We supply joint motors to one of the big robot arm makers, and they want a brushless servo motor with a holding brake for one axis. It's 8,000 a year, and they reopen the price every January, so I need a works cost under 450 dollars with room to come down. We have the usual motor works: winding, impregnation, presses, CNC machining, grinding, moulding, heat treatment and painting. Regular suppliers do castings, forgings, extrusions, sheet metal, powder parts and springs.

It has to give 6 N m at 3,000 rpm (1.9 kW) and 18 N m peak, with 4,500 rpm as top speed, from their 400 V drive, in 45 °C air with no fan. The brake holds 12 N m with the power off and must still release hot, with its 24 V supply 10 % low. Their board reads a resolver at 7 V, 10 kHz. Keep it under 8.5 kg, 225 mm behind the mounting face and 115 mm square, except on the cable side, where you have 95 mm from the shaft line. IP67, hard stops at 5 g, and 20,000 hours in the arm without being opened.

The gearbox has a 75 H7 bore and four M8 threads on a 115 circle, and the screws go in from our side with a long key. There's oil behind that bore. The shaft ends 20 mm in front of the mounting face. Their pinion plugs into it: a 10-tooth spline socket, 11/13 mm, 14 deep, with an M6 draw screw. Tooth force is 2,700 N across the shaft end at peak, a third of that at rated. The fitter must be able to turn the pinion into mesh with the motor bolted on. The harness is one hybrid cable, 12 to 15 mm thick, with crimped contacts, and it must be replaceable without disturbing rotor or brake.

---

**What fills 225 mm**

Torque sets the active length. With forced cooling ruled out, I allow 22 kPa of shear in the air gap. A rotor 50 mm across and 84 mm long then gives 22,000 × 2π × 0.025² × 0.084 = 7.3 N m, enough for the 6 N m rating.

A distributed winding would run smoothly, but its coil ends stand about 25 mm off each end of the stack. Coils wound on single teeth stand 9.7 mm. The difference is about 30 mm, and the motor, 202 mm long as I lay it out, would pass 225. So I take twelve teeth, one coil on each, and eight poles. Cogging then repeats every 15°, so I split the magnets into two rows set 7.5° apart, which cancels its main part.

Separate tooth segments would take more copper, but they need joining and a true bore afterwards. The price decides for one-piece sheets, needle-wound through 3 mm slot mouths. Each coil has 48 turns of 0.85 mm wire, four coils in series per phase. I estimate 6.2 N m at 4.8 A and 18.4 N m at 16 A, hot. That is 1.29 N m/A, or 1.29/√3 × 471 rad/s = 351 V at 4,500 rpm. It fits under 400 V, with little left for torque at top speed.

**A body that lets the long key past**

A plain 100 mm square tube would cover the M8 screws on the 115 circle. A round one would leave no metal for bolts to hold the ends together. I set four flats like a pinwheel, with a lobe for a tie bolt on each and a relief between them down to a 49.5 mm radius. A 13 mm screw head clears the nearest lobe by about 0.6 mm, but play in its hole can take 0.5, so that edge must move back.

That section is constant, so it is an extrusion in 6063-T6, sawn and bored. A casting 140 mm long with 1° of draft would lose 2.4 mm a side and need more machining, which the price can't carry. The two end housings have bosses, webs and places 11 mm thick. They are gravity die-cast in A356, as pressure casting would leave pores there. The thin rear cover and gland cover are pressure die-cast in A380.

The housing is shrunk on the stator at 180 °C. The stack is ground to 92.18 to 92.21 mm for a 92 H7 bore, so it is 0.145 to 0.21 tight cold. At 120 °C aluminium gains 92 × 11 × 10⁻⁶ × 100 = 0.10 mm on steel, and 0.04 remains.

Four M5 tie bolts pull flange, housing and rear housing together. At 18 N m, full tooth force and 5 g each joint needs about 1 kN per bolt. Heating by 90 K adds more than that: the aluminium outgrows the steel by 0.1 %, or 212 MPa in the 4.48 mm shank, 3.3 kN. On a 4 kN preload the thread sees 7.3 kN/14.2 mm² = 514 MPa. That is too near the 580 MPa proof stress of class 8.8, so I use class 10.9.

**Carrying the pinion**

The front bearing sits in the flange, its middle only 24.5 mm behind the shaft end. With 167 mm between bearings, 2,700 N becomes 2,700 × 191.5/167 = 3,096 N. A 6205 would carry that, but at unbroken rated load it would last only about 13,600 h, so I take a 6305. Its extra 2 mm of width reach forward into the pilot and cost no length. A plate clamps its outer ring, so it fixes the shaft. The rear 6203 floats against a wave washer and takes 396 N.

The shaft is 42CrMo4. Its weakest place is at the shoulder behind the seal, 20 mm outside and 13 inside: 2,700 N × 13 mm/645 mm³ = 54 MPa. The seal track and splines are induction hardened and all seats ground. A 5 mm hexagon socket in the tail, reached under the rear cover, lets the fitter turn the pinion with the brake powered open.

**A brake that opens on a weak supply**

A permanent-magnet brake is compact, but its coil must cancel the magnet's field, neither more nor less. Between a cold coil on 26.4 V and a hot one on 21.6 V the current changes by 1.9 to 1. A spring brake only needs enough, so I take that.

Six springs of 94 N press the armature on a disc with linings 65 × 53 mm. New, 565 N × 2 faces × 29.6 mm holds 15 N m at a friction of 0.45. When wear has doubled the 0.15 mm gap, the springs give 548 N and 14.6 N m, and 12 N m then needs a friction of 0.37. The 780-turn coil at 155 °C and 21.6 V gives about 510 ampere-turns. I estimate 595 N of pull across the worn gap, against those 548 N.

The brake sits between stator and rear bearing. Three spacers set its gap: 8.95 mm, less 4 of disc and 4.8 of armature. The disc slides on an 18-tooth hub. That hub is pressed and sintered, because cutting teeth on 8,000 hubs would cost more. The stator's leads pass the brake in two insulating tubes, phases apart from thermistor wires.

**Keeping oil, water and volts apart**

The pilot carries an O-ring and the shaft a double-lip seal. Both housing joints and the cover have O-rings, all inside the circle of tie bolts, so no bolt hole leads inward. All of these are FKM, for hot oil and a housing I expect at 110 °C. That burns at a touch, so a hot-surface warning sign, a yellow triangle of 25 mm, stands beside the label on the housing. Film liners, wedges and moulded end insulators give over 3 mm of creepage to the iron.

An outside connector pair would take side room and money. The cable instead enters through an M25 gland. Pointing straight out, the gland would end 84 mm from the shaft line, and the harness's own bend would reach past 95. So the gland cover is a hood that lays the gland along the motor, towards the flange. Gland and gland cover go on the cable first, then its contacts are latched in two plugs of its own, which pass the window and mate with the motor's two plugs under the rear cover. The motor's plugs lie in spring clips and lift out for mating. Changing the harness leaves rotor and brake alone.

**Building it round the rotor**

1. Bond, grind, insulate, wind and impregnate the stator, and shrink the housing on.
2. Press the rotor stacks on the shaft, bond and wrap the magnets, balance, and fit the brake hub.
3. Press the front end on, with a sleeve on the bearing's inner ring, and fit the circlip.
4. Turn the work over and lower the stator over the rotor.
5. Screw the finished brake into the rear housing, over its bearing, and lower both, turning the shaft until the hub enters the disc.
6. Tighten the tie bolts, press in the shaft seal, then fit and align the resolver and latch the plugs.

Bearings, seals, magnets, linings, resolver, plugs and gland are bought. A new brake or bearing means opening the motor at the works.

**Check against the brief**

- 6 N m at 3,000 rpm, 18 N m peak, 45 °C air: to be tested. I expect about 200 W of loss and 145 °C in the winding. The 110 °C housing sheds only about 0.085 m² × 65 K × 14 W/m²K = 77 W to the air. The gearbox must take the rest, which the arm maker has yet to confirm.
- 4,500 rpm: 351 V of 400 hot, about 385 V cold; torque there to be tested.
- Brake, 12 N m: met at the linings' rated friction, 14.6 N m worn. Hot or dusty linings and heat-slackened springs are to be tested.
- Brake release: to be tested. The margin at full wear is only about 9 %, which the springs' tolerance can use up, so the coil needs thicker wire.
- Length: met, 202 of 225 mm. Section: met, 102 of 115 mm square. Cable side: met, 85.4 of 95 mm over the gland cover and 77 mm over a 15 mm cable. The cable runs beside the 110 °C housing towards the gearbox, so its sheath's heat rating and its way on must still be checked with the arm maker.
- Mass: about 7.8 kg by estimate, under 8.5; to be weighed.
- IP67: to be tested.
- Shaft load: met, 54 MPa in the shaft, or 162 with a notch factor of 3, against over 400 in fatigue for tempered 42CrMo4, and 3.1 kN on a front bearing with a static rating of 11.2 kN.
- 5 g: met at the housing joints if the bolts' seats hold, 1 kN needed of 4 kN preload per bolt; plugs and resolver to be tested.
- 20,000 hours: to be tested. The front bearing's basic life is enough: (20.6 kN/1.03 kN)³ = 8,000 million turns, about 44,000 h at unbroken rated load and 3,000 rpm. The grease and the seal's lip have to last as well; their lives in that heat are to be worked out.
- Resolver: met, a bought size 15 unit for 7 V and 10 kHz.
- Gearbox, pinion and harness interfaces, turning into mesh: met, with a 75 h7 pilot, 9 mm holes on the 115 circle, shaft end 20 mm out, 10-tooth 11/13 socket 14 deep with M6, gland for 10 to 17 mm and 5 mm hexagon. The lobes' edges must still move back from the M8 heads.
- 450 dollars: not costed; quotes for 8,000 a year are due before release. The extruded body, one-piece stator sheets, sintered hub and inside plugs serve it.

Weak spots still open: the braked shaft has about 0.8° of play, which the arm maker must judge; the power contacts run near their 125 °C rating and need a hotter-rated plug; and the tie bolts' seats in cast aluminium see about 175 MPa hot, about the yield stress of A356-T6, so they need wider hardened washers, and their settling needs a heat run.

design.py (build123d, millimetres) builds the pieces and their assembly, and ends with product, the parts list, where each made piece names the folder of its shop programs. Its other words: bodies: what moves as one, the first standing still; joins: how the copies of a body hold; joints: a tree, each at 0 in the pose drawn; after: joints that move first; stops: copies that meet at the end of a range; springs: their two ends; cables: drawn only; order: each copy with the way it comes from, and how far; show: about six seconds of the product at work; stands: false if it is held, hung or bolted down; mounted: what a wall, door or bench holds; part_of: the larger machine; in_place: wound, tied or threaded where it sits; yearly: how many are made in a year; spec: the ratings, loads, sizes and flows of such a product; drives: what moves each axis; tolerances: datums, sizes and fits that matter, by piece. Part 1 of 2:

FILE: design.py
"""Brushless servo motor for one axis of an industrial robot, with holding brake and resolver.

Each piece is built about its own z axis. Stations (names that end in _AT) count back from the
flange's seating face; across the motor, x points to the gland side and y up.
"""

import math

from build123d import *


# Body section: four flats set like a pinwheel, with reliefs between them for the mounting screws
BODY = 100
LOBE, LOBE_R = 34.5, 3.5  # a flat's edge on the tie bolt's side
EDGE, EDGE_R = 30, 3  # its other edge
WALL_R, WALL_FROM, WALL_TO = 49.5, 132, 139  # the round wall in a relief, and its angles
WALL_BLEND, SHELF_BLEND = 2, 4
TIE_X, TIE_Y, TIE_HOLE = -29, 44.5, 5.6
TIE_L, TIE_SHANK, TIE_THREAD, TIE_HEAD, TIE_SOCKET, TIE_SOCKET_L = 160, 4.48, 16, 8.5, 4, 2.75  # M5 tie bolt, head as ISO 4762
POCKET_X, POCKET_Y, POCKET_R, POCKET_EDGE = -23, 39.5, 5, 1.2  # room for a tie bolt's head
LID_SCREW_X, LID_SCREW_Y = 25.5, 44.5
LABEL_L, LABEL_W, LABEL_T, LABEL_R, LABEL_AT = 35, 24, 0.1, 1.5, 116.5
SIGN_SIDE, SIGN_AT = 25, 82  # hot-surface warning beside the label

# Stations of the housings
HOUSING_AT, REAR_AT, TIE_AT, COVER_AT, LENGTH = 11, 151, 162, 193, 202
STOCK, CAST_R = 0.7, 1  # machining stock and fillets of the pressure die castings
ALLOW, POURED_R = 1.1, 1.5  # and of the gravity die castings
DRAFT_OUT, DRAFT_IN, DRAFT_BOSS = 1, 2, 3

# Threads: tap drill, clearance hole, pitch
TAP_DRILL = {3: 2.5, 4: 3.3, 5: 4.2, 6: 5, 25: 23.5}
CLEAR = {3: 3.4, 4: 4.5, 8: 9}
PITCH = {3: 0.5, 4: 0.7, 5: 0.8, 6: 1, 25: 1.5}
DRILL_POINT = 140
LEAD_IN = 0.5
SPIGOT_PLAY = 0.05
PLATE_NIP, CLAMP_NIP = 0.2, 0.2  # front bearing and resolver stand so far proud of their seats

# Flange: four M8 screws on the 115 circle of IEC 60072, pilot 75 h7
FLANGE, FLANGE_R, FLANGE_DRAFT, MOUNT_PCD = 102, 15, 1.5, 115
PILOT_D, PILOT_L, PILOT_LEAD = 75, 12, 1
PILOT_RING_AT, PILOT_CORD, PILOT_GROOVE_W, PILOT_GROOVE_DEEP = -5, 3, 4, 2.4
EDGE_BREAK, GROOVE_BREAK = 0.4, 0.3  # chamfers on the cut edges that a hand meets, and on those of the pilot's groove
RECESS_D, RECESS_ROOT_D, RECESS_AT = 61, 60, -9  # depth
NOSE_D, NOSE_ROOT_D, NOSE_AT = 46, 50, -15.5
SEAL_D, SEAL_W, SEAL_AT, SEAL_STOP_D, SEAL_STOP_L = 40, 7, -7.5, 36, 2  # DIN 3760 20 x 40 x 7
SPIGOT_L, SPIGOT_WALL, CORD, GROOVE_W, GROOVE_DEEP, GROOVE_OFF = 6, 3, 1.5, 2, 1.15, 3
FRONT_BORE, FRONT_RELIEF_D, FRONT_HUB_D, FRONT_FLOOR_AT = 90, 53, 70, 3
PLATE_D, PLATE_BORE, PLATE_T, PLATE_PCD, PLATE_BOSS_D, RIB = 80, 53, 2.5, 72, 8, 7
PLATE_TAP, PLATE_DRILL, TIE_TAP, TIE_DRILL = 8.5, 10.5, 9, 10.2  # depths

# Ball bearings: bore, outside, width, inner ring's outside, outer ring's inside
FRONT_BEARING, FRONT_BEARING_AT = (25, 62, 17, 36.6, 50.4), -4  # 6305; a 6205 would last only 13,600 h at rated load
REAR_BEARING, REAR_BEARING_AT = (17, 40, 12, 24.4, 32.6), 165.5  # 6203; it floats, 1.5 clear of the brake
BALL_SHARE, BALL_PLAY = 0.53, 0.05  # a ball's diameter as a share of the width
WAVE_OD, WAVE_ID, WAVE_T, WAVE_HIGH, WAVE_PRESS = 39.6, 33.2, 0.5, 1.9, 0.3

# Stator: 12 slots, one needle-wound coil on each tooth, four in series; hot, it gives 6.2 N m at 4.8 A and 18.4 N m at 16 A
TURNS, COIL_WIRE = 48, 0.85  # 0.92 over the enamel: 68 % of a coil side's 47 mm2
SHEET, SHEETS, STACK_AT = 0.35, 240, 30
STACK = SHEET * SHEETS
STATOR_SEAT, STATOR_BORE, SLOTS = 92, 51.5, 12
STATOR_SHRINK = 0.18  # the housing goes on at 180 C; at 120 C it is still 0.04 tight at least, and holds over 150 N m
TOOTH, SLOT_MOUTH, SLOT_NECK, SLOT_TOP, SLOT_FLOOR, SLOT_R, SHOE_R = 7, 3, 26.8, 28.2, 41.7, 1, 0.6
PEG_PCD, PEG_D, PEG_HOLE, PEG_L, PEGS, PEG_TURN = 87.5, 1.6, 1.9, 1.7, 3, 60
COIL_FROM, COIL_TO, NEEDLE_LANE = 29, 40, 2.4  # the lane between two coils passes a needle 2 wide
# Insulation for a 400 V drive: over 3 mm of creepage to the iron, round the liner's lips and over its cuffs
LINER_T, LINER_CUFF = 0.25, 3
WEDGE_T, WEDGE_W, WEDGE_TOP, WEDGE_OVER = 1.2, 6.6, 28.9, 6
CAP_OD, CAP_ID, CAP_CROWN, CAP_DRAFT, CAP_FLAT = 89.4, 52, 1, 1, 44.3
CAP_TIP_R, CAP_TIP_W, CAP_TIP_H, CAP_RIM_R, CAP_RIM_H, CAP_FENCE = 26.1, 9.6, 5, 42.6, 6, 1.6
SENSOR_L, SENSOR_W, SENSOR_T, SENSOR_R, SENSOR_COILS = 6, 3, 1.6, 38, (3, 4, 5)  # one bead on each phase

# Rotor: 8 poles in two rows
POLES, STAGGER, ROTOR_D, CORE_FLAT, NIB = 8, 7.5, 50, 20.5, 0.8
MAGNET_W, MAGNET_T, MAGNET_EDGE, MAGNET_PLAY, WRAP_ID = 15.4, 4.2, 1.4, 0.1, 46.6
TAB_W, TAB_DEEP, TAB_PLAY = 4, 2, 0.1
RING_D, RING_L, RING_PRESS = 48, 5, 0.07  # shrunk on; still tight at 120 C

# Shaft
TIP_D, TIP_AT, TIP_LEAD = 20, -20, 1
SOCKET_TEETH, SOCKET_MINOR, SOCKET_MAJOR, SOCKET_L, SOCKET_DRILL = 10, 11, 13, 14, 17  # takes the pinion's shank
DRAW_TAP, DRAW_DRILL = 29, 32  # M6 for the pinion's draw screw
SEAT_AT, COLLAR_D, CORE_SEAT, CORE_PRESS, BEARING_PRESS = -7, 32, 28, 0.03, 0.01
HUB_SEAT, HUB_AT, HUB_PLAY, TAIL_D, TAIL_PLAY, END_AT = 22, 120, 0.02, 10, 0.03, 197
HEX_AF, HEX_L, HEX_DRILL = 5, 5, 6.5  # for turning the pinion into mesh
KEY_W, KEY_L, KEY_SHAFT, KEY_HUB = 6, 12, 3.5, 2.8  # DIN 6885
CLIP_T, CLIP_SLOT = 1.2, 1.3
FRONT_CLIP, HUB_CLIP = (23.9, 4.4, 3, 4.2), (21, 4.2, 2.8, 3.6)  # DIN 471: groove, lug, back, gap
BAND_AT, BAND_L, BAND_SEAT, BAND_T, BAND_WAVES = 181.5, 8, 8.6, 0.2, 11  # tolerance ring

# Spring brake: 565 N on two linings at a mean radius of 29.6 hold 12 N m from a friction of 0.36 up, and 15 N m at the linings' 0.45
BRAKE_D, FIELD_L, END_PLATE_D, END_PLATE_T, END_PLATE_BORE, SINK_D = 80, 23, 85, 3.8, 47, 9
DISC_D, CARRIER_T, DISC_BOSS_D, DISC_BOSS_L, LINING_ID, LINING_T = 65, 2, 44, 7, 53, 1
ARMATURE_T, AIR_GAP, NOTCH_PLAY = 4.8, 0.15, 0.2
SHIM_T, SHIM_BORE = 0.05, 48
FIELD_BORE, WINDOW_ID, WINDOW_OD, WINDOW_DEEP, POTTING = 25, 47, 66, 18, 0.1
# At 155 C and 21.6 V the coil gives 510 ampere-turns. They pull 850 N across the widest new gap, and 595 N when wear has doubled the gap to 0.3.
BRAKE_WATTS, BRAKE_TURNS, BRAKE_COIL_WIRE = 27, 780, 0.375
BOLT_PCD, SPACER_D, SPACER_BORE, FIELD_TAP, FIELD_DRILL = 73, 7, 4.1, 8.5, 10.5
SPRINGS, SPRING_PCD, SPRING_D, SPRING_WIRE, SPRING_COILS, SPRING_FREE = 6, 36, 7, 1.3, 8, 23
SPRING_HOLE, SPRING_DEEP = 7.4, 18
SPLINE_TEETH, SPLINE_ROOT, SPLINE_TIP, SPLINE_ROOT_W, SPLINE_TIP_W, SPLINE_PLAY = 18, 33, 38, 3.8, 2, 0.06
HUB_L, HUB_FLOAT, HUB_LEAD, HUB_LAND = 13, 0.1, 0.8, 0.3  # the hub ends 3 short of the armature, its circlip 1.6
LEAD_R, LEAD_TURN, LEAD_HOLE, LEAD_PORT = 30, 205, 4, 6

# Two tubes take the stator's leads past the brake and through the web, phases and thermistor apart
TUBE_D, TUBE_WALL, TUBE_L, TUBE_R, TUBE_HOLE, TUBE_GROOVE, PHASE_TURN, SENSOR_TURN = 6, 0.5, 42, 38.3, 6.1, 7, 195, 165

# Rear housing inside
WEB_AT, WEB_T, REGISTER_L, BRAKE_ROOM_D, BOX_D, REAR_HUB_D = 164, 4, 2.5, 86.4, 87, 49
EARTH_X, EARTH_Y, EARTH_AT, EARTH_BOSS_D, EARTH_TAP, EARTH_DRILL = -30.5, 21, 174, 8, 7.5, 9
PAD_AT, PAD_W, M3_TAP, M3_DRILL, LID_TAP, LID_DRILL = 174, 7, 6.5, 7.5, 8.5, 10.5

# Resolver, size 15 servo mount
RESOLVER_AT, RESOLVER_L, RESOLVER_D, RESOLVER_PILOT, RESOLVER_BORE, RESOLVER_ROTOR_D = 179.7, 16, 37, 33.3, 20.6, 20
RIM_AT, RIM_D, RIM_T, RIM_ROOM = 181.5, 40, 2, 40.6
CLAMP_OD, CLAMP_ID, CLAMP_T, CLAMP_PCD, CLAMP_EAR = 46, 37.4, 1.5, 50, 8

# Plugs on flying leads: they lift out of their clips for mating, and lie there with 25 clear before each mouth
PLUG_L, PLUG_W, PLUG_H, PLUG_MOUTH, PLUG_ROW, PLUG_RIB, PLUG_X, PLUG_Y = 19, 9, 13.5, 8, 2.1, 0.5, -10.5, 30
POWER_PINS, SIGNAL_PINS = (-4.2, 0, 4.2), (-4.5, -1.5, 1.5, 4.5)
HOLDER_T, HOLDER_W, HOLDER_R, HOLDER_REST = 0.4, 10, 1.6, 3  # the plug rests on the head of the clip's screw
HOOK_L, HOOK_TURN, FLARE_L, FLARE_TURN = 2.2, 25, 3, 35
LUG_D, LUG_HOLE, LUG_T, LUG_NECK, LUG_BARREL, LUG_SLEEVE, LUG_SLEEVE_L = 8, 4.3, 0.75, 7, 3.3, 4.3, 10

# Rear cover
COVER_DRAFT, NOTCH_AT, NOTCH_X, NOTCH_Y, NOTCH_R = 1.5, 198, 21, 40, 4
PRY_X, PRY_W, PRY_H, PRY_Y = -15.5, 7, 1.2, 47.6
COVER_T, LIP_L, LIP_T, LIP_PLAY, FACE_GROOVE_D, FACE_GROOVE_W = 3, 2, 1.6, 0.2, 89.5, 2.2  # the 86 ring is stretched 1.5 % and clings to the inner wall

# Cable entry on the far side, M25 x 1.5, for one hybrid cable 12 to 15 across with power, brake and screened feedback pairs.
# Gland and cover go on the harness before its contacts are latched in their plugs; the plugs then pass the window
PORT_X, PORT_Y, PORT_AT, PORT_W, PORT_H, PORT_R, PORT_SHIFT, PORT_SCREWS = 48.4, -3, 175, 22, 18, 4.5, 3, 40
PORT_TAP, PORT_DRILL = 6.1, 7.2
PORT_COVER_W, PORT_COVER_H, PORT_COVER_R, PORT_COVER_T, PORT_MARGIN = 48, 33, 5, 5, 0.5
GASKET_W, GASKET_HOLE, GASKET_R, GASKET_T, GASKET_FITTED = 32, 26, 3, 1.5, 1.2
GLAND_D, GLAND_THREAD_L, GLAND_AF, GLAND_HEX, GLAND_H, GLAND_BORE = 25, 7, 27, 6, 25, 17
# The gland cover's hood lays the gland along the motor, so that the harness stays within 95 of the shaft line
HOOD, HOOD_H, HOOD_T, HOOD_R, GLAND_OUT, GLAND_SEAT, GLAND_WALL, GLAND_FACE = 30, 37, 3, 2, 21.3, 13.8, 6, 32

# Worked out from the above
HEIGHT = FLANGE / 2
HOUSING_L, REAR_L, COVER_L = REAR_AT - HOUSING_AT, COVER_AT - REAR_AT, LENGTH - COVER_AT
STACK_END, STACK_MID = STACK_AT + STACK, STACK_AT + STACK / 2
NOSE_LIP = (NOSE_D + (NOSE_ROOT_D - NOSE_D) * ALLOW / (RECESS_AT - NOSE_AT + ALLOW)) / 2  # radii at which the turned faces meet the cast walls
RECESS_LIP = (RECESS_D + (RECESS_ROOT_D - RECESS_D) * ALLOW / (RECESS_AT + PILOT_L + ALLOW)) / 2
PLATE_AT = FRONT_BEARING_AT + FRONT_BEARING[2]
COLLAR_END = STACK_AT - RING_L
CAP_T, DISC_T = LINER_CUFF + CAP_CROWN, CARRIER_T + 2 * LINING_T
SPACER_L = DISC_T + ARMATURE_T + AIR_GAP
FIELD_AT = WEB_AT - FIELD_L
SHIM_AT = FIELD_AT - SHIM_T
DISC_AT, SPRING_AT = SHIM_AT - SPACER_L, SHIM_AT - AIR_GAP
BRAKE_AT, ARMATURE_AT = DISC_AT - END_PLATE_T, DISC_AT + DISC_T
SPRING_L = SPRING_DEEP + SHIM_T + AIR_GAP
HUB_END, KEY_AT = HUB_AT + HUB_L + HUB_FLOAT, HUB_AT + HUB_L / 2
WAVE_AT = REAR_BEARING_AT + REAR_BEARING[2]
BOX_AT, CLAMP_AT = WEB_AT + WEB_T, RIM_AT + RIM_T
FRONT_HUB_AT, REAR_HUB_AT = PLATE_AT - PLATE_NIP, CLAMP_AT - CLAMP_NIP
WINDOW_R = (WINDOW_ID + WINDOW_OD) / 4
PLUG_AT = PAD_AT + HOLDER_T + HOLDER_REST + PLUG_H / 2
BASE = (Align.CENTER, Align.CENTER, Align.MIN)


def slope(degrees):
    return math.tan(math.radians(degrees))


def turned(x, y, degrees):
    c, s = math.cos(math.radians(degrees)), math.sin(math.radians(degrees))
    return x * c - y * s, x * s + y * c


def pattern(x, y, count, start=0):
    """The point (x, y), repeated round the axis."""
    return [turned(x, y, start + 360 * k / count) for k in range(count)]


def point_length(d):
    return d / 2 / slope(DRILL_POINT / 2)


TIES, LID_SCREWS = pattern(TIE_X, TIE_Y, 4), pattern(LID_SCREW_X, LID_SCREW_Y, 4)
MOUNTS, PLATE_SCREWS = pattern(MOUNT_PCD / 2, 0, 4, 45), pattern(PLATE_PCD / 2, 0, 4, 45)
BOLTS, FIELD_SCREWS = pattern(BOLT_PCD / 2, 0, 3), pattern(BOLT_PCD / 2, 0, 3, 60)
SPRING_SEATS, CLAMP_SCREWS = pattern(SPRING_PCD / 2, 0, SPRINGS), pattern(CLAMP_PCD / 2, 0, 4, 45)
PLUG_SPOTS, LEAD_SPOT = [(PLUG_X, PLUG_Y), (PLUG_X, -PLUG_Y)], turned(LEAD_R, 0, LEAD_TURN)
TUBE_SPOTS = [turned(TUBE_R, 0, a) for a in (PHASE_TURN, SENSOR_TURN)]


# Sketches and cutters that several pieces share


def rounded(corners, plane=Plane.XY):
    """A polygon of (x, y) or (x, y, corner radius)."""
    with BuildSketch(plane) as sketch:
        Polygon(*[c[:2] for c in corners], align=None)
        for radius in sorted({c[2] for c in corners if len(c) > 2}):
            fillet([v for v in sketch.vertices() if any(c[2:] == (radius,) and math.dist(c[:2], (v.X, v.Y)) < 1e-6 for c in corners)], radius)
    return sketch.sketch


def half_section(corners):
    """Half of a turned shape, as (radius, z) or (radius, z, corner radius)."""
    return rounded(corners, Plane.XZ)


def folds(path):
    """The angle through which a path turns at each of its corners, positive to the left."""
    legs = [Vector(b[:2]) - Vector(a[:2]) for a, b in zip(path, path[1:])]
    return [math.degrees(math.atan2(a.cross(b).Z, a.dot(b))) for a, b in zip(legs, legs[1:])]


def folded(path, t, plane=Plane.XY):
    """The section of a strip, t thick, that lies to the left of a path of (x, y, inner radius)."""
    near, far = [], []
    for k, (corner, fold) in enumerate(zip(path, [0, *folds(path), 0])):
        a, b = path[max(k - 1, 0)], path[max(k, 1)]
        dx, dy = turned(0, t / math.cos(math.radians(fold / 2)), math.degrees(math.atan2(b[1] - a[1], b[0] - a[0])) + fold / 2)
        near.append((corner[0], corner[1], *(r + t * (fold > 0) for r in corner[2:])))
        far.append((corner[0] + dx, corner[1] + dy, *(r + t * (fold < 0) for r in corner[2:])))
    return rounded(near + far[::-1], plane)


def tapped(d, thread, drilled, flat=False):
    """A blind tapped hole that runs down from z = 0."""
    r = TAP_DRILL[d] / 2
    with BuildPart() as hole:
        revolve(half_section([(0, 0), (d / 2, 0), (d / 2, -thread), (r, -thread), (r, -drilled), (0, -drilled - (0 if flat else point_length(2 * r)))]), Axis.Z)
    return hole.part


def flank(half, height):
    """One side of a cast boss or rib that stands on z = 0, with its draft and the fillet at its root."""
    toe = half + 1.1 * POURED_R
    return [(toe, -1), (toe, 0), (half, 0, POURED_R), (half - height * slope(DRAFT_BOSS), height)]


def cast_boss(d, height):
    with BuildPart() as boss:
        revolve(half_section([(0, -1), *flank(d / 2, height), (0, height)]), Axis.Z)
    return boss.part


def cast_rib(width, height, length):
    """It runs from the origin along x."""
    side = flank(width / 2, height)
    with BuildPart() as rib:
        extrude(rounded(side + [(-c[0], *c[1:]) for c in side[::-1]], Plane.YZ), amount=length, dir=(1, 0, 0))
    return rib.part


def body_section(pockets=False):
    """The pinwheel outline; behind the tie bolts' seats each lobe is cut away."""
    foot, heel = turned(WALL_R, 0, WALL_FROM), turned(WALL_R, 0, WALL_TO)
    lobe = [(-LOBE, BODY / 2, LOBE_R)]
    if pockets:
        lip = foot[0] + (-LOBE - foot[0]) * (POCKET_Y - foot[1]) / (BODY / 2 - foot[1])
        lobe = [(POCKET_X, BODY / 2, POCKET_EDGE), (POCKET_X, POCKET_Y, POCKET_R), (lip, POCKET_Y, POCKET_EDGE)]
    quarter = [(*turned(*heel, -90), SHELF_BLEND), (EDGE, BODY / 2, EDGE_R), *lobe, (*foot, WALL_BLEND)]
    with BuildSketch() as section:
        with BuildLine():
            for a in range(0, 360, 90):
                Polyline(*[turned(x, y, a) for x, y, _ in quarter])
                CenterArc((0, 0), WALL_R, a + WALL_FROM, WALL_TO - WALL_FROM)
        make_face()
        for x, y, r in quarter:
            fillet([section.vertices().sort_by_distance((*p, 0))[0] for p in pattern(x, y, 4)], r)
    return section.sketch


def spigot_groove(bore, z):
    """Half section of the O-ring groove in a spigot, about z."""
    r = bore / 2
    return half_section([(r - GROOVE_DEEP, z - GROOVE_W / 2), (r + 1, z - GROOVE_W / 2), (r + 1, z + GROOVE_W / 2), (r - GROOVE_DEEP, z + GROOVE_W / 2)])


# Housings


def flange_casting():
    """The flange as it leaves the gravity die, parted at its back."""
    top, spigot_end, hub_top = HOUSING_AT + ALLOW, HOUSING_AT + SPIGOT_L + ALLOW, FRONT_HUB_AT + ALLOW
    lean, seal, seat, relief = slope(DRAFT_IN), SEAL_D / 2 - ALLOW, FRONT_BEARING[1] / 2 - ALLOW, FRONT_RELIEF_D / 2 - ALLOW
    room, spigot, pilot, stop = FRONT_BORE / 2 - SPIGOT_WALL, FRONT_BORE / 2 + ALLOW, PILOT_D / 2 + ALLOW, SEAL_STOP_D / 2 - ALLOW
    ledge = SEAL_AT + SEAL_STOP_L + ALLOW
    with BuildPart() as casting:
        with BuildSketch(Plane.XY.offset(top)):
            RectangleRounded(FLANGE, FLANGE, FLANGE_R)
        extrude(amount=-(top + ALLOW), taper=FLANGE_DRAFT)
        with BuildSketch(Plane.XY.offset(-ALLOW)):
            Circle(room + 1)
        extrude(amount=top + ALLOW, mode=Mode.SUBTRACT)
        revolve(half_section([
            (seal, NOSE_AT - ALLOW), (NOSE_D / 2, NOSE_AT - ALLOW), (NOSE_ROOT_D / 2, RECESS_AT, POURED_R),
            (RECESS_ROOT_D / 2, RECESS_AT, POURED_R), (RECESS_D / 2, -PILOT_L - ALLOW), (pilot, -PILOT_L - ALLOW), (pilot + PILOT_L * lean, -ALLOW, POURED_R),
            (spigot + 2, -ALLOW), (spigot + 2, top), (spigot + SPIGOT_L * lean, top, POURED_R), (spigot, spigot_end), (room, spigot_end),
            (room - 0.7, FRONT_FLOOR_AT, POURED_R), (FRONT_HUB_D / 2 + 0.5, FRONT_FLOOR_AT, POURED_R), (FRONT_HUB_D / 2, hub_top), (seat, hub_top),
            (seat - 0.6, FRONT_BEARING_AT + ALLOW, POURED_R), (relief, FRONT_BEARING_AT + ALLOW), (relief - 0.2, ledge, POURED_R),
            (stop, ledge), (stop - 0.2, SEAL_AT - ALLOW), (seal - 0.3, SEAL_AT - ALLOW, POURED_R)]), Axis.Z)
        with Locations(*[Location((x, y, FRONT_FLOOR_AT), math.degrees(math.atan2(y, x))) for x, y in PLATE_SCREWS]):  # bosses of the bearing plate, ribbed to the rim
            add(cast_boss(PLATE_BOSS_D + 1, hub_top - FRONT_FLOOR_AT))
            add(cast_rib(RIB + 1, HOUSING_AT + 1 - FRONT_FLOOR_AT, room + 2 - PLATE_PCD / 2))
    return casting.part


def make_flange():
    far, seat, spigot_end = FLANGE, FRONT_BEARING[1] / 2, HOUSING_AT + SPIGOT_L
    pilot, spigot, stop_end = PILOT_D / 2, (FRONT_BORE - SPIGOT_PLAY) / 2, SEAL_AT + SEAL_STOP_L
    groove = (PILOT_RING_AT - PILOT_GROOVE_W / 2, PILOT_RING_AT + PILOT_GROOVE_W / 2)
    with BuildPart() as flange:
        add(flange_casting())
        revolve(half_section([  # seating face, pilot with its O-ring groove, and the broken edges of recess and nose
            (far, 0), (pilot, 0), (pilot, groove[1] + GROOVE_BREAK), (pilot - GROOVE_BREAK, groove[1]), (pilot - PILOT_GROOVE_DEEP, groove[1]),
            (pilot - PILOT_GROOVE_DEEP, groove[0]), (pilot - GROOVE_BREAK, groove[0]), (pilot, groove[0] - GROOVE_BREAK),
            (pilot, -PILOT_L + 2 * PILOT_LEAD), (pilot - PILOT_LEAD, -PILOT_L), (RECESS_LIP + EDGE_BREAK, -PILOT_L), (RECESS_LIP - EDGE_BREAK, -PILOT_L + 2 * EDGE_BREAK),
            (NOSE_LIP + EDGE_BREAK, NOSE_AT + 2 * EDGE_BREAK), (NOSE_LIP - EDGE_BREAK, NOSE_AT), (0, NOSE_AT), (0, NOSE_AT - 2), (far, NOSE_AT - 2)]), Axis.Z, mode=Mode.SUBTRACT)
        revolve(half_section([  # seal seat, its stop and the bearing seat
            (0, NOSE_AT), (SEAL_D / 2 + LEAD_IN, NOSE_AT), (SEAL_D / 2, NOSE_AT + 2 * LEAD_IN), (SEAL_D / 2, SEAL_AT), (SEAL_STOP_D / 2, SEAL_AT), (SEAL_STOP_D / 2, stop_end),
            (FRONT_RELIEF_D / 2, stop_end), (FRONT_RELIEF_D / 2, FRONT_BEARING_AT), (seat, FRONT_BEARING_AT), (seat, FRONT_HUB_AT - LEAD_IN), (seat + LEAD_IN, FRONT_HUB_AT),
            (PLATE_D / 2 + 1, FRONT_HUB_AT), (PLATE_D / 2 + 1, spigot_end), (spigot - LEAD_IN, spigot_end), (spigot, spigot_end - LEAD_IN), (spigot, HOUSING_AT),
            (far, HOUSING_AT), (far, spigot_end + 2), (0, spigot_end + 2)]), Axis.Z, mode=Mode.SUBTRACT)
        revolve(spigot_groove(FRONT_BORE, HOUSING_AT + GROOVE_OFF), Axis.Z, mode=Mode.SUBTRACT)
        with Locations(*MOUNTS):
            Cylinder(CLEAR[8] / 2, HOUSING_AT, align=BASE, mode=Mode.SUBTRACT)
        faces = flange.faces().filter_by(Plane.XY).filter_by(lambda face: face.bounding_box().size.X > BODY)
        chamfer(faces.edges().filter_by(lambda edge: math.hypot((edge @ 0).X, (edge @ 0).Y) > BODY / 2), EDGE_BREAK)  # both rims and the mounting holes
        with Locations(*[(x, y, HOUSING_AT) for x, y in TIES]):
            add(tapped(5, TIE_TAP, TIE_DRILL, flat=True), mode=Mode.SUBTRACT)
        with Locations(*[(x, y, FRONT_HUB_AT) for x, y in PLATE_SCREWS]):
            add(tapped(4, PLATE_TAP, PLATE_DRILL), mode=Mode.SUBTRACT)
    return flange.part


def make_stator_housing():
    front, seat, step = FRONT_BORE / 2, STATOR_SEAT / 2, STACK_AT - HOUSING_AT
    with BuildPart() as housing:
        with BuildSketch():
            add(body_section())
            with Locations(*TIES):
                Circle(TIE_HOLE / 2, mode=Mode.SUBTRACT)
        extrude(amount=HOUSING_L)
        revolve(half_section([(0, 0), (front + LEAD_IN, 0), (front, 3 * LEAD_IN), (front, step), (seat, step), (seat, HOUSING_L - 3 * LEAD_IN),
                              (seat + LEAD_IN, HOUSING_L), (0, HOUSING_L)]), Axis.Z, mode=Mode.SUBTRACT)
    return housing.part


def rear_casting():
    """The rear housing as it leaves the gravity die, parted at its front face; z = 0 is that face, machined."""
    top, seat_z, web, floor = REAR_L + ALLOW, TIE_AT - REAR_AT, WEB_AT - REAR_AT - ALLOW, BOX_AT - REAR_AT
    hub_top, wave_top, rim, lean = REAR_HUB_AT - REAR_AT + ALLOW, WAVE_AT + WAVE_HIGH - REAR_AT - ALLOW, RIM_AT - REAR_AT + ALLOW, slope(DRAFT_IN)
    box, room, spigot = BOX_D / 2 - STOCK, BRAKE_ROOM_D / 2, STATOR_SEAT / 2 + ALLOW
    register, ledge = BRAKE_D / 2 - ALLOW, web - REGISTER_L
    seat, pilot, hub = REAR_BEARING[1] / 2 - ALLOW, RESOLVER_PILOT / 2 - ALLOW, REAR_HUB_D / 2
    with BuildPart() as casting:
        with BuildSketch(Plane.XY.offset(-ALLOW)):
            add(body_section())
        extrude(amount=seat_z + ALLOW, taper=DRAFT_OUT)
        with BuildSketch(Plane.XY.offset(seat_z)):
            add(body_section(pockets=True))
            offset(amount=-(seat_z + ALLOW) * slope(DRAFT_OUT))
        extrude(amount=top - seat_z, taper=DRAFT_OUT)
        revolve(half_section([(0, -SPIGOT_L - ALLOW), (spigot, -SPIGOT_L - ALLOW), (spigot + SPIGOT_L * lean, -ALLOW, POURED_R), (spigot + 2, -ALLOW), (spigot + 2, 0), (0, 0)]), Axis.Z)
        revolve(half_section([  # room for the brake, bearing seat and plug box
            (0, -SPIGOT_L - ALLOW), (room, -SPIGOT_L - ALLOW), (room - (ledge + SPIGOT_L + ALLOW) * lean, ledge, POURED_R), (register, ledge),
            (register - REGISTER_L * lean, web, POURED_R), (seat, web), (seat - (wave_top - web) * lean, wave_top, POURED_R),
            (pilot, wave_top), (pilot - 0.2, rim), (RIM_ROOM / 2 - ALLOW - 0.2, rim, POURED_R), (RIM_ROOM / 2 - ALLOW, hub_top), (hub, hub_top),
            (hub + (hub_top - floor) * lean, floor, POURED_R), (box - (top - floor) * lean, floor, CAST_R / 2), (box, top), (0, top)]), Axis.Z, mode=Mode.SUBTRACT)
        with Locations(*[(x, y, floor) for x, y in CLAMP_SCREWS]):  # bosses of the resolver clamp
            add(cast_boss(CLAMP_EAR + 0.6, hub_top - floor))
        with Locations(*[Location((PLUG_X, side * (hub - 4), floor), side * 90) for side in (1, -1)]):  # ribs that carry the plugs' clips
            add(cast_rib(PAD_W + 0.5, PAD_AT - BOX_AT, box - hub + 4))
        with Locations(Location((EARTH_X, EARTH_Y, floor), math.degrees(math.atan2(EARTH_Y, EARTH_X)))):  # earth boss, tied to the wall
            add(cast_boss(EARTH_BOSS_D + 0.8, EARTH_AT - BOX_AT))
            add(cast_rib(EARTH_BOSS_D, EARTH_AT - BOX_AT - 1, EARTH_BOSS_D - 1))
        with BuildSketch(Plane.XY.offset(web - CAST_R)):  # way for the brake's leads
            with Locations(LEAD_SPOT):
                Circle(LEAD_PORT / 2)
        extrude(amount=floor - web + 2 * CAST_R, taper=DRAFT_BOSS, mode=Mode.SUBTRACT)
    return casting.part


def port_plane():
    """The seat of the gland cover on the rear housing."""
    return Plane((PORT_X, PORT_Y, PORT_AT - REAR_AT), x_dir=(0, 1, 0), z_dir=(1, 0, 0))


def make_rear_housing():
    far, web, wave_top = BODY, WEB_AT - REAR_AT, WAVE_AT + WAVE_HIGH - REAR_AT
    spigot, seat, pilot, rim, clamp = (STATOR_SEAT - SPIGOT_PLAY) / 2, REAR_BEARING[1] / 2, RESOLVER_PILOT / 2, RIM_AT - REAR_AT, REAR_HUB_AT - REAR_AT
    room, box, ears = BRAKE_ROOM_D / 2 - 1.5, BOX_D / 2, (CLAMP_PCD + CLAMP_EAR) / 2 + 1
    register, ledge = BRAKE_D / 2, web - REGISTER_L
    with BuildPart() as housing:
        add(rear_casting())
        revolve(half_section([  # joint face, spigot, the brake's register and seat, bearing seat and the resolver's pilot bore
            (far, 0), (spigot, 0), (spigot, -SPIGOT_L + LEAD_IN), (spigot - LEAD_IN, -SPIGOT_L), (room, -SPIGOT_L), (room, ledge),
            (register + LEAD_IN, ledge), (register, ledge + LEAD_IN), (register, web), (seat + LEAD_IN, web), (seat, web + LEAD_IN),
            (seat, wave_top), (pilot, wave_top), (pilot, clamp), (0, clamp), (0, -SPIGOT_L - 2), (far, -SPIGOT_L - 2)]), Axis.Z, mode=Mode.SUBTRACT)
        revolve(spigot_groove(STATOR_SEAT, -GROOVE_OFF), Axis.Z, mode=Mode.SUBTRACT)
        revolve(half_section([  # the seats of resolver, clamp and cover
            (0, rim - LEAD_IN), (pilot, rim - LEAD_IN), (pilot + LEAD_IN, rim), (RIM_ROOM / 2, rim), (RIM_ROOM / 2, clamp), (ears, clamp), (ears, REAR_L - 2 * LIP_L), (box - 1, REAR_L - 2 * LIP_L),
            (box, REAR_L - 1.5 * LIP_L), (box, REAR_L), (far, REAR_L), (far, REAR_L + 2), (0, REAR_L + 2)]), Axis.Z, mode=Mode.SUBTRACT)
        with Locations(*TIES):
            Cylinder(TIE_HOLE / 2, TIE_AT - REAR_AT, align=BASE, mode=Mode.SUBTRACT)
        with Locations(*[(x, y, web) for x, y in FIELD_SCREWS]):
            Cylinder(CLEAR[4] / 2, WEB_T, align=BASE, mode=Mode.SUBTRACT)
        with Locations(*TUBE_SPOTS):
            Cylinder(TUBE_HOLE / 2, web + WEB_T + 1, align=BASE, mode=Mode.SUBTRACT)
        with Locations(*[(x, y, REAR_L) for x, y in LID_SCREWS]):
            add(tapped(4, LID_TAP, LID_DRILL), mode=Mode.SUBTRACT)
        with Locations(*[(x, y, clamp) for x, y in CLAMP_SCREWS], *[(x, y, PAD_AT - REAR_AT) for x, y in PLUG_SPOTS]):
            add(tapped(3, M3_TAP, M3_DRILL), mode=Mode.SUBTRACT)
        with Locations((EARTH_X, EARTH_Y, EARTH_AT - REAR_AT)):
            add(tapped(4, EARTH_TAP, EARTH_DRILL), mode=Mode.SUBTRACT)
        with BuildSketch(port_plane()):  # flat seat for the gasket
            RectangleRounded(PORT_COVER_W + 2 * PORT_MARGIN, PORT_COVER_H + 2 * PORT_MARGIN, PORT_COVER_R + PORT_MARGIN)
        extrude(amount=2, mode=Mode.SUBTRACT)
        with BuildSketch(port_plane()):  # window that the harness's plugs pass
            with Locations((0, PORT_SHIFT)):
                RectangleRounded(PORT_W, PORT_H, PORT_R)
        extrude(amount=-PORT_W / 2, mode=Mode.SUBTRACT)
        with Locations(port_plane()), GridLocations(PORT_SCREWS, 0, 2, 1):  # blind, so that they don't pass the gasket by
            add(tapped(4, PORT_TAP, PORT_DRILL), mode=Mode.SUBTRACT)
    return housing.part


def cover_casting():
    """The rear cover as it leaves the die, parted at its joint face; z = 0 is that face, machined."""
    lip, inside, seat = (BOX_D - LIP_PLAY) / 2 + STOCK / 2, (BOX_D - LIP_PLAY) / 2 - LIP_T, NOTCH_AT - COVER_AT
    with BuildPart() as casting:
        with BuildSketch(Plane.XY.offset(-STOCK)):
            add(body_section(pockets=True))
            offset(amount=-(REAR_L + STOCK) * slope(DRAFT_OUT) + STOCK * slope(COVER_DRAFT))
        extrude(amount=COVER_L + STOCK, taper=COVER_DRAFT)
        revolve(half_section([(0, -LIP_L), (lip, -LIP_L), (lip + 0.1, -STOCK), (0, -STOCK)]), Axis.Z)
        revolve(half_section([(0, -LIP_L), (inside, -LIP_L), (inside - 0.5, COVER_L - COVER_T, 1.5 * CAST_R), (0, COVER_L - COVER_T)]), Axis.Z, mode=Mode.SUBTRACT)
        with BuildSketch(Plane.XY.offset(COVER_L)):  # notches for the screw heads
            for a in range(0, 360, 90):
                with Locations(Rot(0, 0, a) * Pos(NOTCH_X, NOTCH_Y)):
                    RectangleRounded(4 * NOTCH_R, 4 * NOTCH_R, NOTCH_R, align=Align.MIN)
        extrude(amount=seat - COVER_L, taper=DRAFT_BOSS, mode=Mode.SUBTRACT)
        with BuildSketch(Plane.XY.offset(-STOCK)):  # slots for prising the cover off
            for a in range(0, 360, 90):
                with Locations(Rot(0, 0, a) * Pos(PRY_X, PRY_Y)):
                    RectangleRounded(PRY_W, PRY_W, CAST_R, align=(Align.CENTER, Align.MIN))
        extrude(amount=PRY_H + STOCK, taper=DRAFT_BOSS, mode=Mode.SUBTRACT)
    return casting.part


def make_rear_cover():
    lip = (BOX_D - LIP_PLAY) / 2
    with BuildPart() as cover:
        add(cover_casting())
        revolve(half_section([(lip, -LIP_L), (BODY, -LIP_L), (BODY, 0), (lip, 0)]), Axis.Z, mode=Mode.SUBTRACT)
        with BuildSketch():  # O-ring groove
            Circle((FACE_GROOVE_D + FACE_GROOVE_W) / 2)
            Circle((FACE_GROOVE_D - FACE_GROOVE_W) / 2, mode=Mode.SUBTRACT)
        extrude(amount=GROOVE_DEEP, mode=Mode.SUBTRACT)
        with Locations(*LID_SCREWS):
            Cylinder(CLEAR[4] / 2, COVER_L, align=BASE, mode=Mode.SUBTRACT)
    return cover.part


def gland_cover_casting():
    """Its two ends seat on the housing; the channel between them sets the gasket's squeeze. The hood leaves the die without a slide."""
    channel, room, fore = GASKET_W / 2 + PORT_MARGIN, HOOD / 2 - HOOD_T, GLAND_SEAT - GLAND_WALL
    with BuildPart() as casting:
        with BuildSketch():
            RectangleRounded(PORT_COVER_W, PORT_COVER_H, PORT_COVER_R)
        extrude(amount=PORT_COVER_T, taper=DRAFT_BOSS)
        with BuildSketch():  # hood
            RectangleRounded(HOOD, HOOD, HOOD_R)
        extrude(amount=HOOD_H, taper=DRAFT_OUT)
        with BuildSketch(Plane.XY.offset(PORT_COVER_T)):  # bevel at its root
            RectangleRounded(HOOD + 1.5 * CAST_R, HOOD + 1.5 * CAST_R, HOOD_R + CAST_R)
        extrude(amount=CAST_R, taper=45)
        with BuildSketch():  # room in which the cable's cores turn into the window
            with Locations((0, (room - fore) / 2)):
                RectangleRounded(2 * room, room + fore, HOOD_R)
        extrude(amount=HOOD_H - HOOD_T, taper=DRAFT_OUT, mode=Mode.SUBTRACT)
        extrude(half_section([(-channel - 0.2, 0), (channel + 0.2, 0), (channel, GASKET_FITTED, CAST_R / 2), (-channel, GASKET_FITTED, CAST_R / 2)]), amount=PORT_COVER_H, both=True, mode=Mode.SUBTRACT)
    return casting.part


def gland_seat():
    """The gland's seat on its cover; the gland looks towards the flange."""
    return Pos(0, -GLAND_SEAT, GLAND_OUT) * Rot(90, 0, 0)


def make_gland_cover():
    with BuildPart() as cover:
        add(gland_cover_casting())
        with Locations(gland_seat()):  # milled seat and threaded hole
            Box(GLAND_FACE, GLAND_FACE, GLAND_FACE / 4, align=BASE, mode=Mode.SUBTRACT)
            Cylinder(GLAND_D / 2, GLAND_THREAD_L + LEAD_IN, align=(Align.CENTER, Align.CENTER, Align.MAX), mode=Mode.SUBTRACT)
        with GridLocations(PORT_SCREWS, 0, 2, 1):
            Hole(CLEAR[4] / 2)
    return cover.part


def make_gland_gasket():
    with BuildPart() as gasket:
        with BuildSketch():
            RectangleRounded(GASKET_W, PORT_COVER_H, GASKET_R)
            RectangleRounded(GASKET_HOLE, GASKET_HOLE, PORT_R, mode=Mode.SUBTRACT)
        extrude(amount=GASKET_T)
    return gasket.part


def make_tie_bolt():
    """Its shank has the pitch diameter, from which the thread is rolled."""
    d, shank, head = 5, TIE_SHANK / 2, TIE_HEAD / 2
    with BuildPart() as bolt:
        revolve(half_section([(0, -TIE_L), (d / 2, -TIE_L), (d / 2, TIE_THREAD - TIE_L), (shank, TIE_THREAD - TIE_L), (shank, 0, 0.2), (head, 0), (head, d, LEAD_IN), (0, d)]), Axis.Z)
        with BuildSketch(Plane.XY.offset(d)):
            RegularPolygon(TIE_SOCKET / 2, 6, major_radius=False)
        extrude(amount=-TIE_SOCKET_L, mode=Mode.SUBTRACT)
    return bolt.part


def make_label():
    with BuildPart() as label:
        with BuildSketch():
            RectangleRounded(LABEL_L, LABEL_W, LABEL_R)
        extrude(amount=LABEL_T)
    return label.part


def make_warning_sign():
    with BuildPart() as sign:
        with BuildSketch() as outline:
            RegularPolygon(SIGN_SIDE / math.sqrt(3), 3, rotation=90)
            fillet(outline.vertices(), LABEL_R)
        extrude(amount=LABEL_T)
    return sign.part


def make_bearing_plate():
    with BuildPart() as plate:
        with BuildSketch():
            Circle(PLATE_D / 2)
            Circle(PLATE_BORE / 2, mode=Mode.SUBTRACT)
            with Locations(*PLATE_SCREWS):
                Circle(CLEAR[4] / 2, mode=Mode.SUBTRACT)
        extrude(amount=PLATE_T)
    return plate.part


# Stator


def slot_half_width(x):
    """Between two teeth with parallel flanks, at x along the slot's middle."""
    half = 180 / SLOTS
    return x * slope(half) - TOOTH / 2 / math.cos(math.radians(half))


def slot_corners():
    side = [(STATOR_BORE / 2 - 1, SLOT_MOUTH / 2), (SLOT_NECK, SLOT_MOUTH / 2), (SLOT_TOP, slot_half_width(SLOT_TOP), SHOE_R), (SLOT_FLOOR, slot_half_width(SLOT_FLOOR), SLOT_R)]
    return [(c[0], -c[1], *c[2:]) for c in side] + side[::-1]


def make_stator_lamination():
    with BuildPart() as sheet:
        with BuildSketch():
            Circle((STATOR_SEAT + STATOR_SHRINK) / 2)
            Circle(STATOR_BORE / 2, mode=Mode.SUBTRACT)
            with PolarLocations(0, SLOTS, 180 / SLOTS):
                add(rounded(slot_corners()), mode=Mode.SUBTRACT)
            with PolarLocations(PEG_PCD / 2, PEGS, PEG_TURN):
                Circle(PEG_HOLE / 2, mode=Mode.SUBTRACT)
        extrude(amount=SHEET)
    return sheet.part


def liner_path():
    """Round the slot, from one edge of its mouth to the other."""
    return [(x, y, *(radius - LINER_T for radius in r)) for x, y, *r in slot_corners()[1:-1]]


def make_slot_liner():
    """Folded film, whose lips lie under the tooth shoes."""
    with BuildPart() as liner:
        extrude(folded(liner_path(), LINER_T), amount=STACK / 2 + LINER_CUFF, both=True)
    return liner.part


def make_slot_wedge():
    """Its head shuts the slot over the liner's lips; its blade stands in the needle's lane and parts the two phases."""
    lip = Vector(SLOT_TOP - SLOT_NECK, slot_half_width(SLOT_TOP) - SLOT_MOUTH / 2).normalized()
    edge, under = Vector(SLOT_NECK, SLOT_MOUTH / 2) + Vector(lip.Y, -lip.X) * LINER_T, WEDGE_TOP - WEDGE_T
    heel, toe = edge + lip * ((under - edge.X) / lip.X), edge + lip * ((WEDGE_W / 2 - edge.Y) / lip.Y)
    side = [(heel.X, heel.Y), (toe.X, toe.Y), (WEDGE_TOP, toe.Y), (WEDGE_TOP, WEDGE_T / 2, WEDGE_T / 3), (SLOT_FLOOR - LINER_T, WEDGE_T / 2, WEDGE_T / 4)]
    with BuildPart() as wedge:
        extrude(rounded([(c[0], -c[1], *c[2:]) for c in side] + side[::-1]), amount=STACK / 2 + WEDGE_OVER, both=True)
    return wedge.part


def make_end_insulator():
    shoe = [(CAP_TIP_R, CAP_TIP_W / 2), (CAP_TIP_R + CAP_FENCE / 2, CAP_TIP_W / 2), (CAP_TIP_R + 2, TOOTH / 2 - 0.1)]
    with BuildPart() as cap:
        with BuildSketch():  # it covers teeth, shoes and yoke, as high as the liners' cuffs
            Circle(CAP_OD / 2)
            Circle(CAP_ID / 2, mode=Mode.SUBTRACT)
            with PolarLocations(0, SLOTS, 180 / SLOTS):
                add(rounded(slot_corners()), mode=Mode.SUBTRACT)
            with Locations((0, CAP_FLAT)):  # a flat keeps the gate's vestige off the housing
                Rectangle(CAP_OD, CAP_FENCE, align=(Align.CENTER, Align.MIN), mode=Mode.SUBTRACT)
        extrude(amount=LINER_CUFF)
        with BuildSketch(Plane.XY.offset(LINER_CUFF)):  # crowns that carry the wire clear of the cuffs
            with PolarLocations((COIL_FROM + COIL_TO) / 2, SLOTS):
                Rectangle(COIL_TO - COIL_FROM + CAP_CROWN, TOOTH - LINER_T)
        extrude(amount=CAP_CROWN, taper=35)
        with BuildSketch(Plane.XY.offset(LINER_CUFF)):  # fences that keep the coil ends off rotor and housing
            with PolarLocations(0, SLOTS):
                Polygon(*[(x, -y) for x, y in shoe], *shoe[::-1], align=None)
        extrude(amount=CAP_TIP_H, taper=CAP_DRAFT)
        lean, rim, top = CAP_RIM_H * slope(CAP_DRAFT), CAP_RIM_R, LINER_CUFF + CAP_RIM_H
        revolve(half_section([(rim, LINER_CUFF), (rim + CAP_FENCE, LINER_CUFF), (rim + CAP_FENCE - lean, top), (rim + lean, top)]), Axis.Z)
        with BuildSketch():
            with PolarLocations(PEG_PCD / 2, PEGS, PEG_TURN):
                Circle(PEG_D / 2)
        extrude(amount=-PEG_L)
    return cap.part


def coil_build(x):
    """How thick the turns lie on the tooth at radius x."""
    return x * slope(180 / SLOTS) - NEEDLE_LANE / 2 / math.cos(math.pi / SLOTS) - TOOTH / 2 - LINER_T


def make_coil():
    wide, long = TOOTH + 2 * LINER_T, STACK + 2 * CAP_T
    with BuildPart() as coil:
        with BuildSketch(Plane.YZ.offset(COIL_TO)):
            RectangleRounded(wide + 2 * coil_build(COIL_TO), long + 2 * coil_build(COIL_TO), CAP_CROWN + coil_build(COIL_TO))
        extrude(amount=COIL_FROM - COIL_TO, taper=180 / SLOTS)
        with BuildSketch(Plane.YZ):
            RectangleRounded(wide, long, CAP_CROWN)
        extrude(amount=COIL_TO, mode=Mode.SUBTRACT)
    return coil.part


def make_thermistor():
    with BuildPart() as sensor:
        Box(SENSOR_W, SENSOR_L, SENSOR_T, align=BASE)
        fillet(sensor.faces().sort_by(Axis.Z)[-1].edges(), SENSOR_T / 3)
    return sensor.part


def make_lead_tube():
    with BuildPart() as tube:
        Cylinder(TUBE_D / 2, TUBE_L, align=BASE)
        Hole(TUBE_D / 2 - TUBE_WALL)
    return tube.part


# Rotor


def socket_corners():
    pitch = 360 / SOCKET_TEETH
    tooth = [(SOCKET_MINOR / 2, -0.32), (SOCKET_MAJOR / 2, -0.14), (SOCKET_MAJOR / 2, 0.14), (SOCKET_MINOR / 2, 0.32)]
    return [turned(r, 0, (k + share) * pitch) for k in range(SOCKET_TEETH) for r, share in tooth]


def shaft_steps():
    """Each step of the shaft: diameter, from, to."""
    return [(TIP_D, TIP_AT, SEAT_AT), (FRONT_BEARING[0] + BEARING_PRESS, SEAT_AT, PLATE_AT), (COLLAR_D, PLATE_AT, COLLAR_END), (CORE_SEAT + CORE_PRESS, COLLAR_END, HUB_AT),
            (HUB_SEAT - HUB_PLAY, HUB_AT, REAR_BEARING_AT), (REAR_BEARING[0] + BEARING_PRESS, REAR_BEARING_AT, RESOLVER_AT), (TAIL_D - TAIL_PLAY, RESOLVER_AT, END_AT)]


def shaft_grooves():
    """Each groove: diameter, from, to."""
    return [(FRONT_CLIP[0], FRONT_BEARING_AT - CLIP_SLOT, FRONT_BEARING_AT), (HUB_CLIP[0], HUB_END, HUB_END + CLIP_SLOT), (BAND_SEAT, BAND_AT, BAND_AT + BAND_L)]


def make_shaft():
    outline = [(0, TIP_AT)]
    for d, start, end in shaft_steps():  # a lead-in at the end from which each seat is loaded
        lead = TIP_LEAD if start == TIP_AT else LEAD_IN
        outline += [(d / 2 - LEAD_IN, start), (d / 2, start + lead)] if start <= PLATE_AT else [(d / 2, start)]
        outline += [(d / 2, end - lead), (d / 2 - LEAD_IN, end)] if start >= PLATE_AT else [(d / 2, end)]
    with BuildPart() as shaft:
        revolve(half_section(outline + [(0, END_AT)]), Axis.Z)
        for d, start, end in shaft_grooves():
            revolve(half_section([(d / 2, start), (COLLAR_D, start), (COLLAR_D, end), (d / 2, end)]), Axis.Z, mode=Mode.SUBTRACT)
        # splined socket and draw thread for the gearbox's pinion
        revolve(half_section([(0, TIP_AT), (SOCKET_MINOR / 2, TIP_AT), (SOCKET_MINOR / 2, TIP_AT + SOCKET_DRILL), (0, TIP_AT + SOCKET_DRILL + point_length(SOCKET_MINOR))]), Axis.Z, mode=Mode.SUBTRACT)
        extrude(rounded(socket_corners(), Plane.XY.offset(TIP_AT)), amount=SOCKET_L, mode=Mode.SUBTRACT)
        with Locations(Location((0, 0, TIP_AT), (180, 0, 0))):
            add(tapped(6, DRAW_TAP, DRAW_DRILL), mode=Mode.SUBTRACT)
        # hexagon socket in the tail
        revolve(half_section([(0, END_AT), (HEX_AF / 2, END_AT), (HEX_AF / 2, END_AT - HEX_DRILL), (0, END_AT - HEX_DRILL - point_length(HEX_AF))]), Axis.Z, mode=Mode.SUBTRACT)
        with BuildSketch(Plane.XY.offset(END_AT)):
            RegularPolygon(HEX_AF / 2, 6, major_radius=False)
        extrude(amount=-HEX_L, mode=Mode.SUBTRACT)
        with BuildSketch(Plane.YZ.offset(CORE_SEAT / 2 - TAB_DEEP)):  # groove that clocks the laminations
            with Locations((0, (STACK_AT + HUB_AT) / 2)):
                SlotCenterToCenter(HUB_AT - STACK_AT, TAB_W, rotation=90)
        extrude(amount=2 * TAB_DEEP, mode=Mode.SUBTRACT)
        with BuildSketch(Plane.YZ.offset(HUB_SEAT / 2 - KEY_SHAFT)):
            with Locations((0, KEY_AT)):
                SlotOverall(KEY_L, KEY_W, rotation=90)
        extrude(amount=KEY_W, mode=Mode.SUBTRACT)
    return shaft.part


def rotor_corners():
    """Eight magnet seats with nibs between them, half the stagger off the tab: the second stack is turned over."""
    half = MAGNET_W / 2 + MAGNET_PLAY
    seat = [(CORE_FLAT + NIB, -half), (CORE_FLAT, -half), (CORE_FLAT, half), (CORE_FLAT + NIB, half)]
    return [turned(x, y, STAGGER / 2 + 360 * k / POLES) for k in range(POLES) for x, y in seat]


def make_rotor_lamination():
    with BuildPart() as sheet:
        with BuildSketch():
            Polygon(*rotor_corners(), align=None)
            Circle(CORE_SEAT / 2, mode=Mode.SUBTRACT)
            with Locations((CORE_SEAT / 2 - TAB_DEEP + 3 * TAB_PLAY, 0)):
                Rectangle(2 * TAB_DEEP, TAB_W - TAB_PLAY, align=(Align.MIN, Align.CENTER))
        extrude(amount=SHEET)
    return sheet.part


def magnet_section():
    corner = (CORE_FLAT + MAGNET_EDGE, MAGNET_W / 2)
    with BuildSketch() as loaf:
        with BuildLine():
            Polyline(corner, (CORE_FLAT, corner[1]), (CORE_FLAT, -corner[1]), (corner[0], -corner[1]))
            ThreePointArc((corner[0], -corner[1]), (CORE_FLAT + MAGNET_T, 0), corner)
        make_face()
    return loaf.sketch


def make_magnet():
    with BuildPart() as magnet:
        extrude(magnet_section(), amount=STACK / 2, dir=(0, 0, 1))
    return magnet.part

def make_rotor_wrap():
    with BuildPart() as wrap:
        for z, turn in ((0, -STAGGER / 2), (STACK / 2, STAGGER / 2)):
            with BuildSketch(Plane.XY.offset(z)):
                Circle(ROTOR_D / 2)
                Circle(WRAP_ID / 2, mode=Mode.SUBTRACT)
                with PolarLocations(0, POLES, turn):
                    add(magnet_section(), mode=Mode.SUBTRACT)
            extrude(amount=STACK / 2)
    return wrap.part


def make_balance_ring():
    with BuildPart() as ring:
        Cylinder(RING_D / 2, RING_L, align=BASE)
        Hole((CORE_SEAT + CORE_PRESS - RING_PRESS) / 2)
        chamfer(ring.edges().filter_by(GeomType.CIRCLE), LEAD_IN)
    return ring.part


# Brake


def spline_corners(play=0):
    tooth = [(SPLINE_ROOT / 2 + play, -SPLINE_ROOT_W / 2 - play), (SPLINE_TIP / 2 + play, -SPLINE_TIP_W / 2 - play)]
    tooth += [(x, -y) for x, y in tooth[::-1]]
    return [(*turned(x, y, 360 * k / SPLINE_TEETH), 0.4) for k in range(SPLINE_TEETH) for x, y in tooth]


def tube_grooves():
    """Notches in the brake's rim for the two lead tubes."""
    with BuildSketch() as grooves:
        with Locations(*[Rot(0, 0, a) * Pos(TUBE_R + TUBE_GROOVE / 2, 0) for a in (PHASE_TURN, SENSOR_TURN)]):
            SlotCenterToCenter(TUBE_GROOVE, TUBE_GROOVE)
    return grooves.sketch


def hub_ends():
    """The hub's teeth lead in at both ends; each chamfer ends in a land that spares the punch's edge."""
    side = [(0, 0), (SPLINE_ROOT / 2 + 1.5 * LEAD_IN, 0), (SPLINE_TIP / 2 - HUB_LAND, HUB_LEAD), (SPLINE_TIP, HUB_LEAD)]
    with BuildPart() as ends:
        revolve(half_section(side + [(r, HUB_L - z) for r, z in side[::-1]]), Axis.Z)
    return ends.part


def make_brake_hub():
    with BuildPart() as hub:
        with BuildSketch():
            add(rounded(spline_corners()))
            Circle(HUB_SEAT / 2, mode=Mode.SUBTRACT)
            Rectangle(HUB_SEAT / 2 + KEY_HUB, KEY_W, align=(Align.MIN, Align.CENTER), mode=Mode.SUBTRACT)
        extrude(amount=HUB_L)
        add(hub_ends(), mode=Mode.INTERSECT)
    return hub.part


def make_brake_disc():
    """It carries the linings. Its splined boss reaches forward through the end plate, so that the hub ends well short of the armature."""
    boss = DISC_BOSS_D / 2
    with BuildPart() as disc:
        revolve(half_section([(0, -DISC_BOSS_L), (boss, -DISC_BOSS_L), (boss, 0, LEAD_IN), (DISC_D / 2, 0), (DISC_D / 2, CARRIER_T), (0, CARRIER_T)]), Axis.Z)
        extrude(rounded(spline_corners(SPLINE_PLAY)), amount=DISC_BOSS_L, both=True, mode=Mode.SUBTRACT)
    return disc.part


def make_brake_lining():
    with BuildPart() as lining:
        Cylinder(DISC_D / 2, LINING_T, align=BASE)
        Hole(LINING_ID / 2)
    return lining.part


def end_plate_outline():
    with BuildSketch() as outline:
        Circle(END_PLATE_D / 2)
        Circle(END_PLATE_BORE / 2, mode=Mode.SUBTRACT)
        add(tube_grooves(), mode=Mode.SUBTRACT)
    return outline.sketch


def make_brake_end_plate():
    with BuildPart() as plate:
        extrude(end_plate_outline(), amount=END_PLATE_T)
        with Locations(*[Location((x, y, 0), (180, 0, 0)) for x, y in BOLTS]):  # for ISO 10642 M4, flush beside the coil ends
            CounterSinkHole(CLEAR[4] / 2, SINK_D / 2, counter_sink_angle=90)
    return plate.part


def make_brake_armature():
    with BuildPart() as plate:
        with BuildSketch():
            Circle(BRAKE_D / 2)
            Circle(FIELD_BORE / 2, mode=Mode.SUBTRACT)
            with PolarLocations((BOLT_PCD + SPACER_D) / 2, len(BOLTS)):  # it slides on the spacers, which take its torque
                SlotCenterToCenter(SPACER_D, SPACER_D + NOTCH_PLAY, mode=Mode.SUBTRACT)
            add(tube_grooves(), mode=Mode.SUBTRACT)
        extrude(amount=ARMATURE_T)
    return plate.part


def make_brake_shim():
    """Not magnetic: it keeps the armature from sticking to the poles"""
    with BuildPart() as shim:
        with BuildSketch():
            Circle(BRAKE_D / 2)
            Circle(SHIM_BORE / 2, mode=Mode.SUBTRACT)
            with Locations(*BOLTS):
                Circle(CLEAR[4] / 2, mode=Mode.SUBTRACT)
            add(tube_grooves(), mode=Mode.SUBTRACT)
        extrude(amount=SHIM_T)
    return shim.part


def make_brake_spacer():
    with BuildPart() as spacer:
        Cylinder(SPACER_D / 2, SPACER_L, align=BASE)
        Hole(SPACER_BORE / 2)
    return spacer.part


def make_brake_field_core():
    bore, outside = FIELD_BORE / 2, (BRAKE_D - SPIGOT_PLAY) / 2
    with BuildPart() as core:
        revolve(half_section([(bore, 0), (WINDOW_ID / 2, 0), (WINDOW_ID / 2, WINDOW_DEEP), (WINDOW_OD / 2, WINDOW_DEEP), (WINDOW_OD / 2, 0), (outside, 0),
                              (outside, FIELD_L - LEAD_IN), (outside - LEAD_IN, FIELD_L), (bore, FIELD_L)]), Axis.Z)
        extrude(tube_grooves(), amount=FIELD_L, mode=Mode.SUBTRACT)
        with Locations(*SPRING_SEATS):
            Cylinder(SPRING_HOLE / 2, SPRING_DEEP, align=BASE, mode=Mode.SUBTRACT)
        with Locations(*[Location((x, y, 0), (180, 0, 0)) for x, y in BOLTS], *[(x, y, FIELD_L) for x, y in FIELD_SCREWS]):
            add(tapped(4, FIELD_TAP, FIELD_DRILL), mode=Mode.SUBTRACT)
        with Locations(LEAD_SPOT):
            Hole(LEAD_HOLE / 2)
    return core.part


def make_brake_coil():
    with BuildPart() as coil:
        inner, outer = WINDOW_ID / 2 + POTTING, WINDOW_OD / 2 - POTTING
        revolve(half_section([(inner, LEAD_IN, LEAD_IN), (outer, LEAD_IN, LEAD_IN), (outer, WINDOW_DEEP, LEAD_IN), (inner, WINDOW_DEEP, LEAD_IN)]), Axis.Z)
    return coil.part


def make_brake_spring():
    with BuildPart() as spring:
        Cylinder(SPRING_D / 2, SPRING_L, align=BASE)
        Hole(SPRING_D / 2 - SPRING_WIRE)
    return spring.part


# Resolver and plugs


def make_resolver_stator():
    rim, pilot, bore = RIM_AT - RESOLVER_AT, (RESOLVER_PILOT - SPIGOT_PLAY / 2) / 2, RESOLVER_BORE / 2
    with BuildPart() as stator:
        revolve(half_section([(bore, 0), (pilot, 0), (pilot, rim), (RIM_D / 2, rim), (RIM_D / 2, rim + RIM_T), (RESOLVER_D / 2, rim + RIM_T), (RESOLVER_D / 2, RESOLVER_L),
                              (RESOLVER_D / 2 - 1.5, RESOLVER_L), (RESOLVER_D / 2 - 1.5, RESOLVER_L - LEAD_IN), (bore, RESOLVER_L - LEAD_IN)]), Axis.Z)
    return stator.part


def make_resolver_rotor():
    with BuildPart() as rotor:
        revolve(half_section([(TAIL_D / 2, 0), (RESOLVER_ROTOR_D / 2, 0), (RESOLVER_ROTOR_D / 2, RESOLVER_L - 1), (TAIL_D / 2 + 2, RESOLVER_L - 1),
                              (TAIL_D / 2 + 2, RESOLVER_L), (TAIL_D / 2, RESOLVER_L)]), Axis.Z)
    return rotor.part
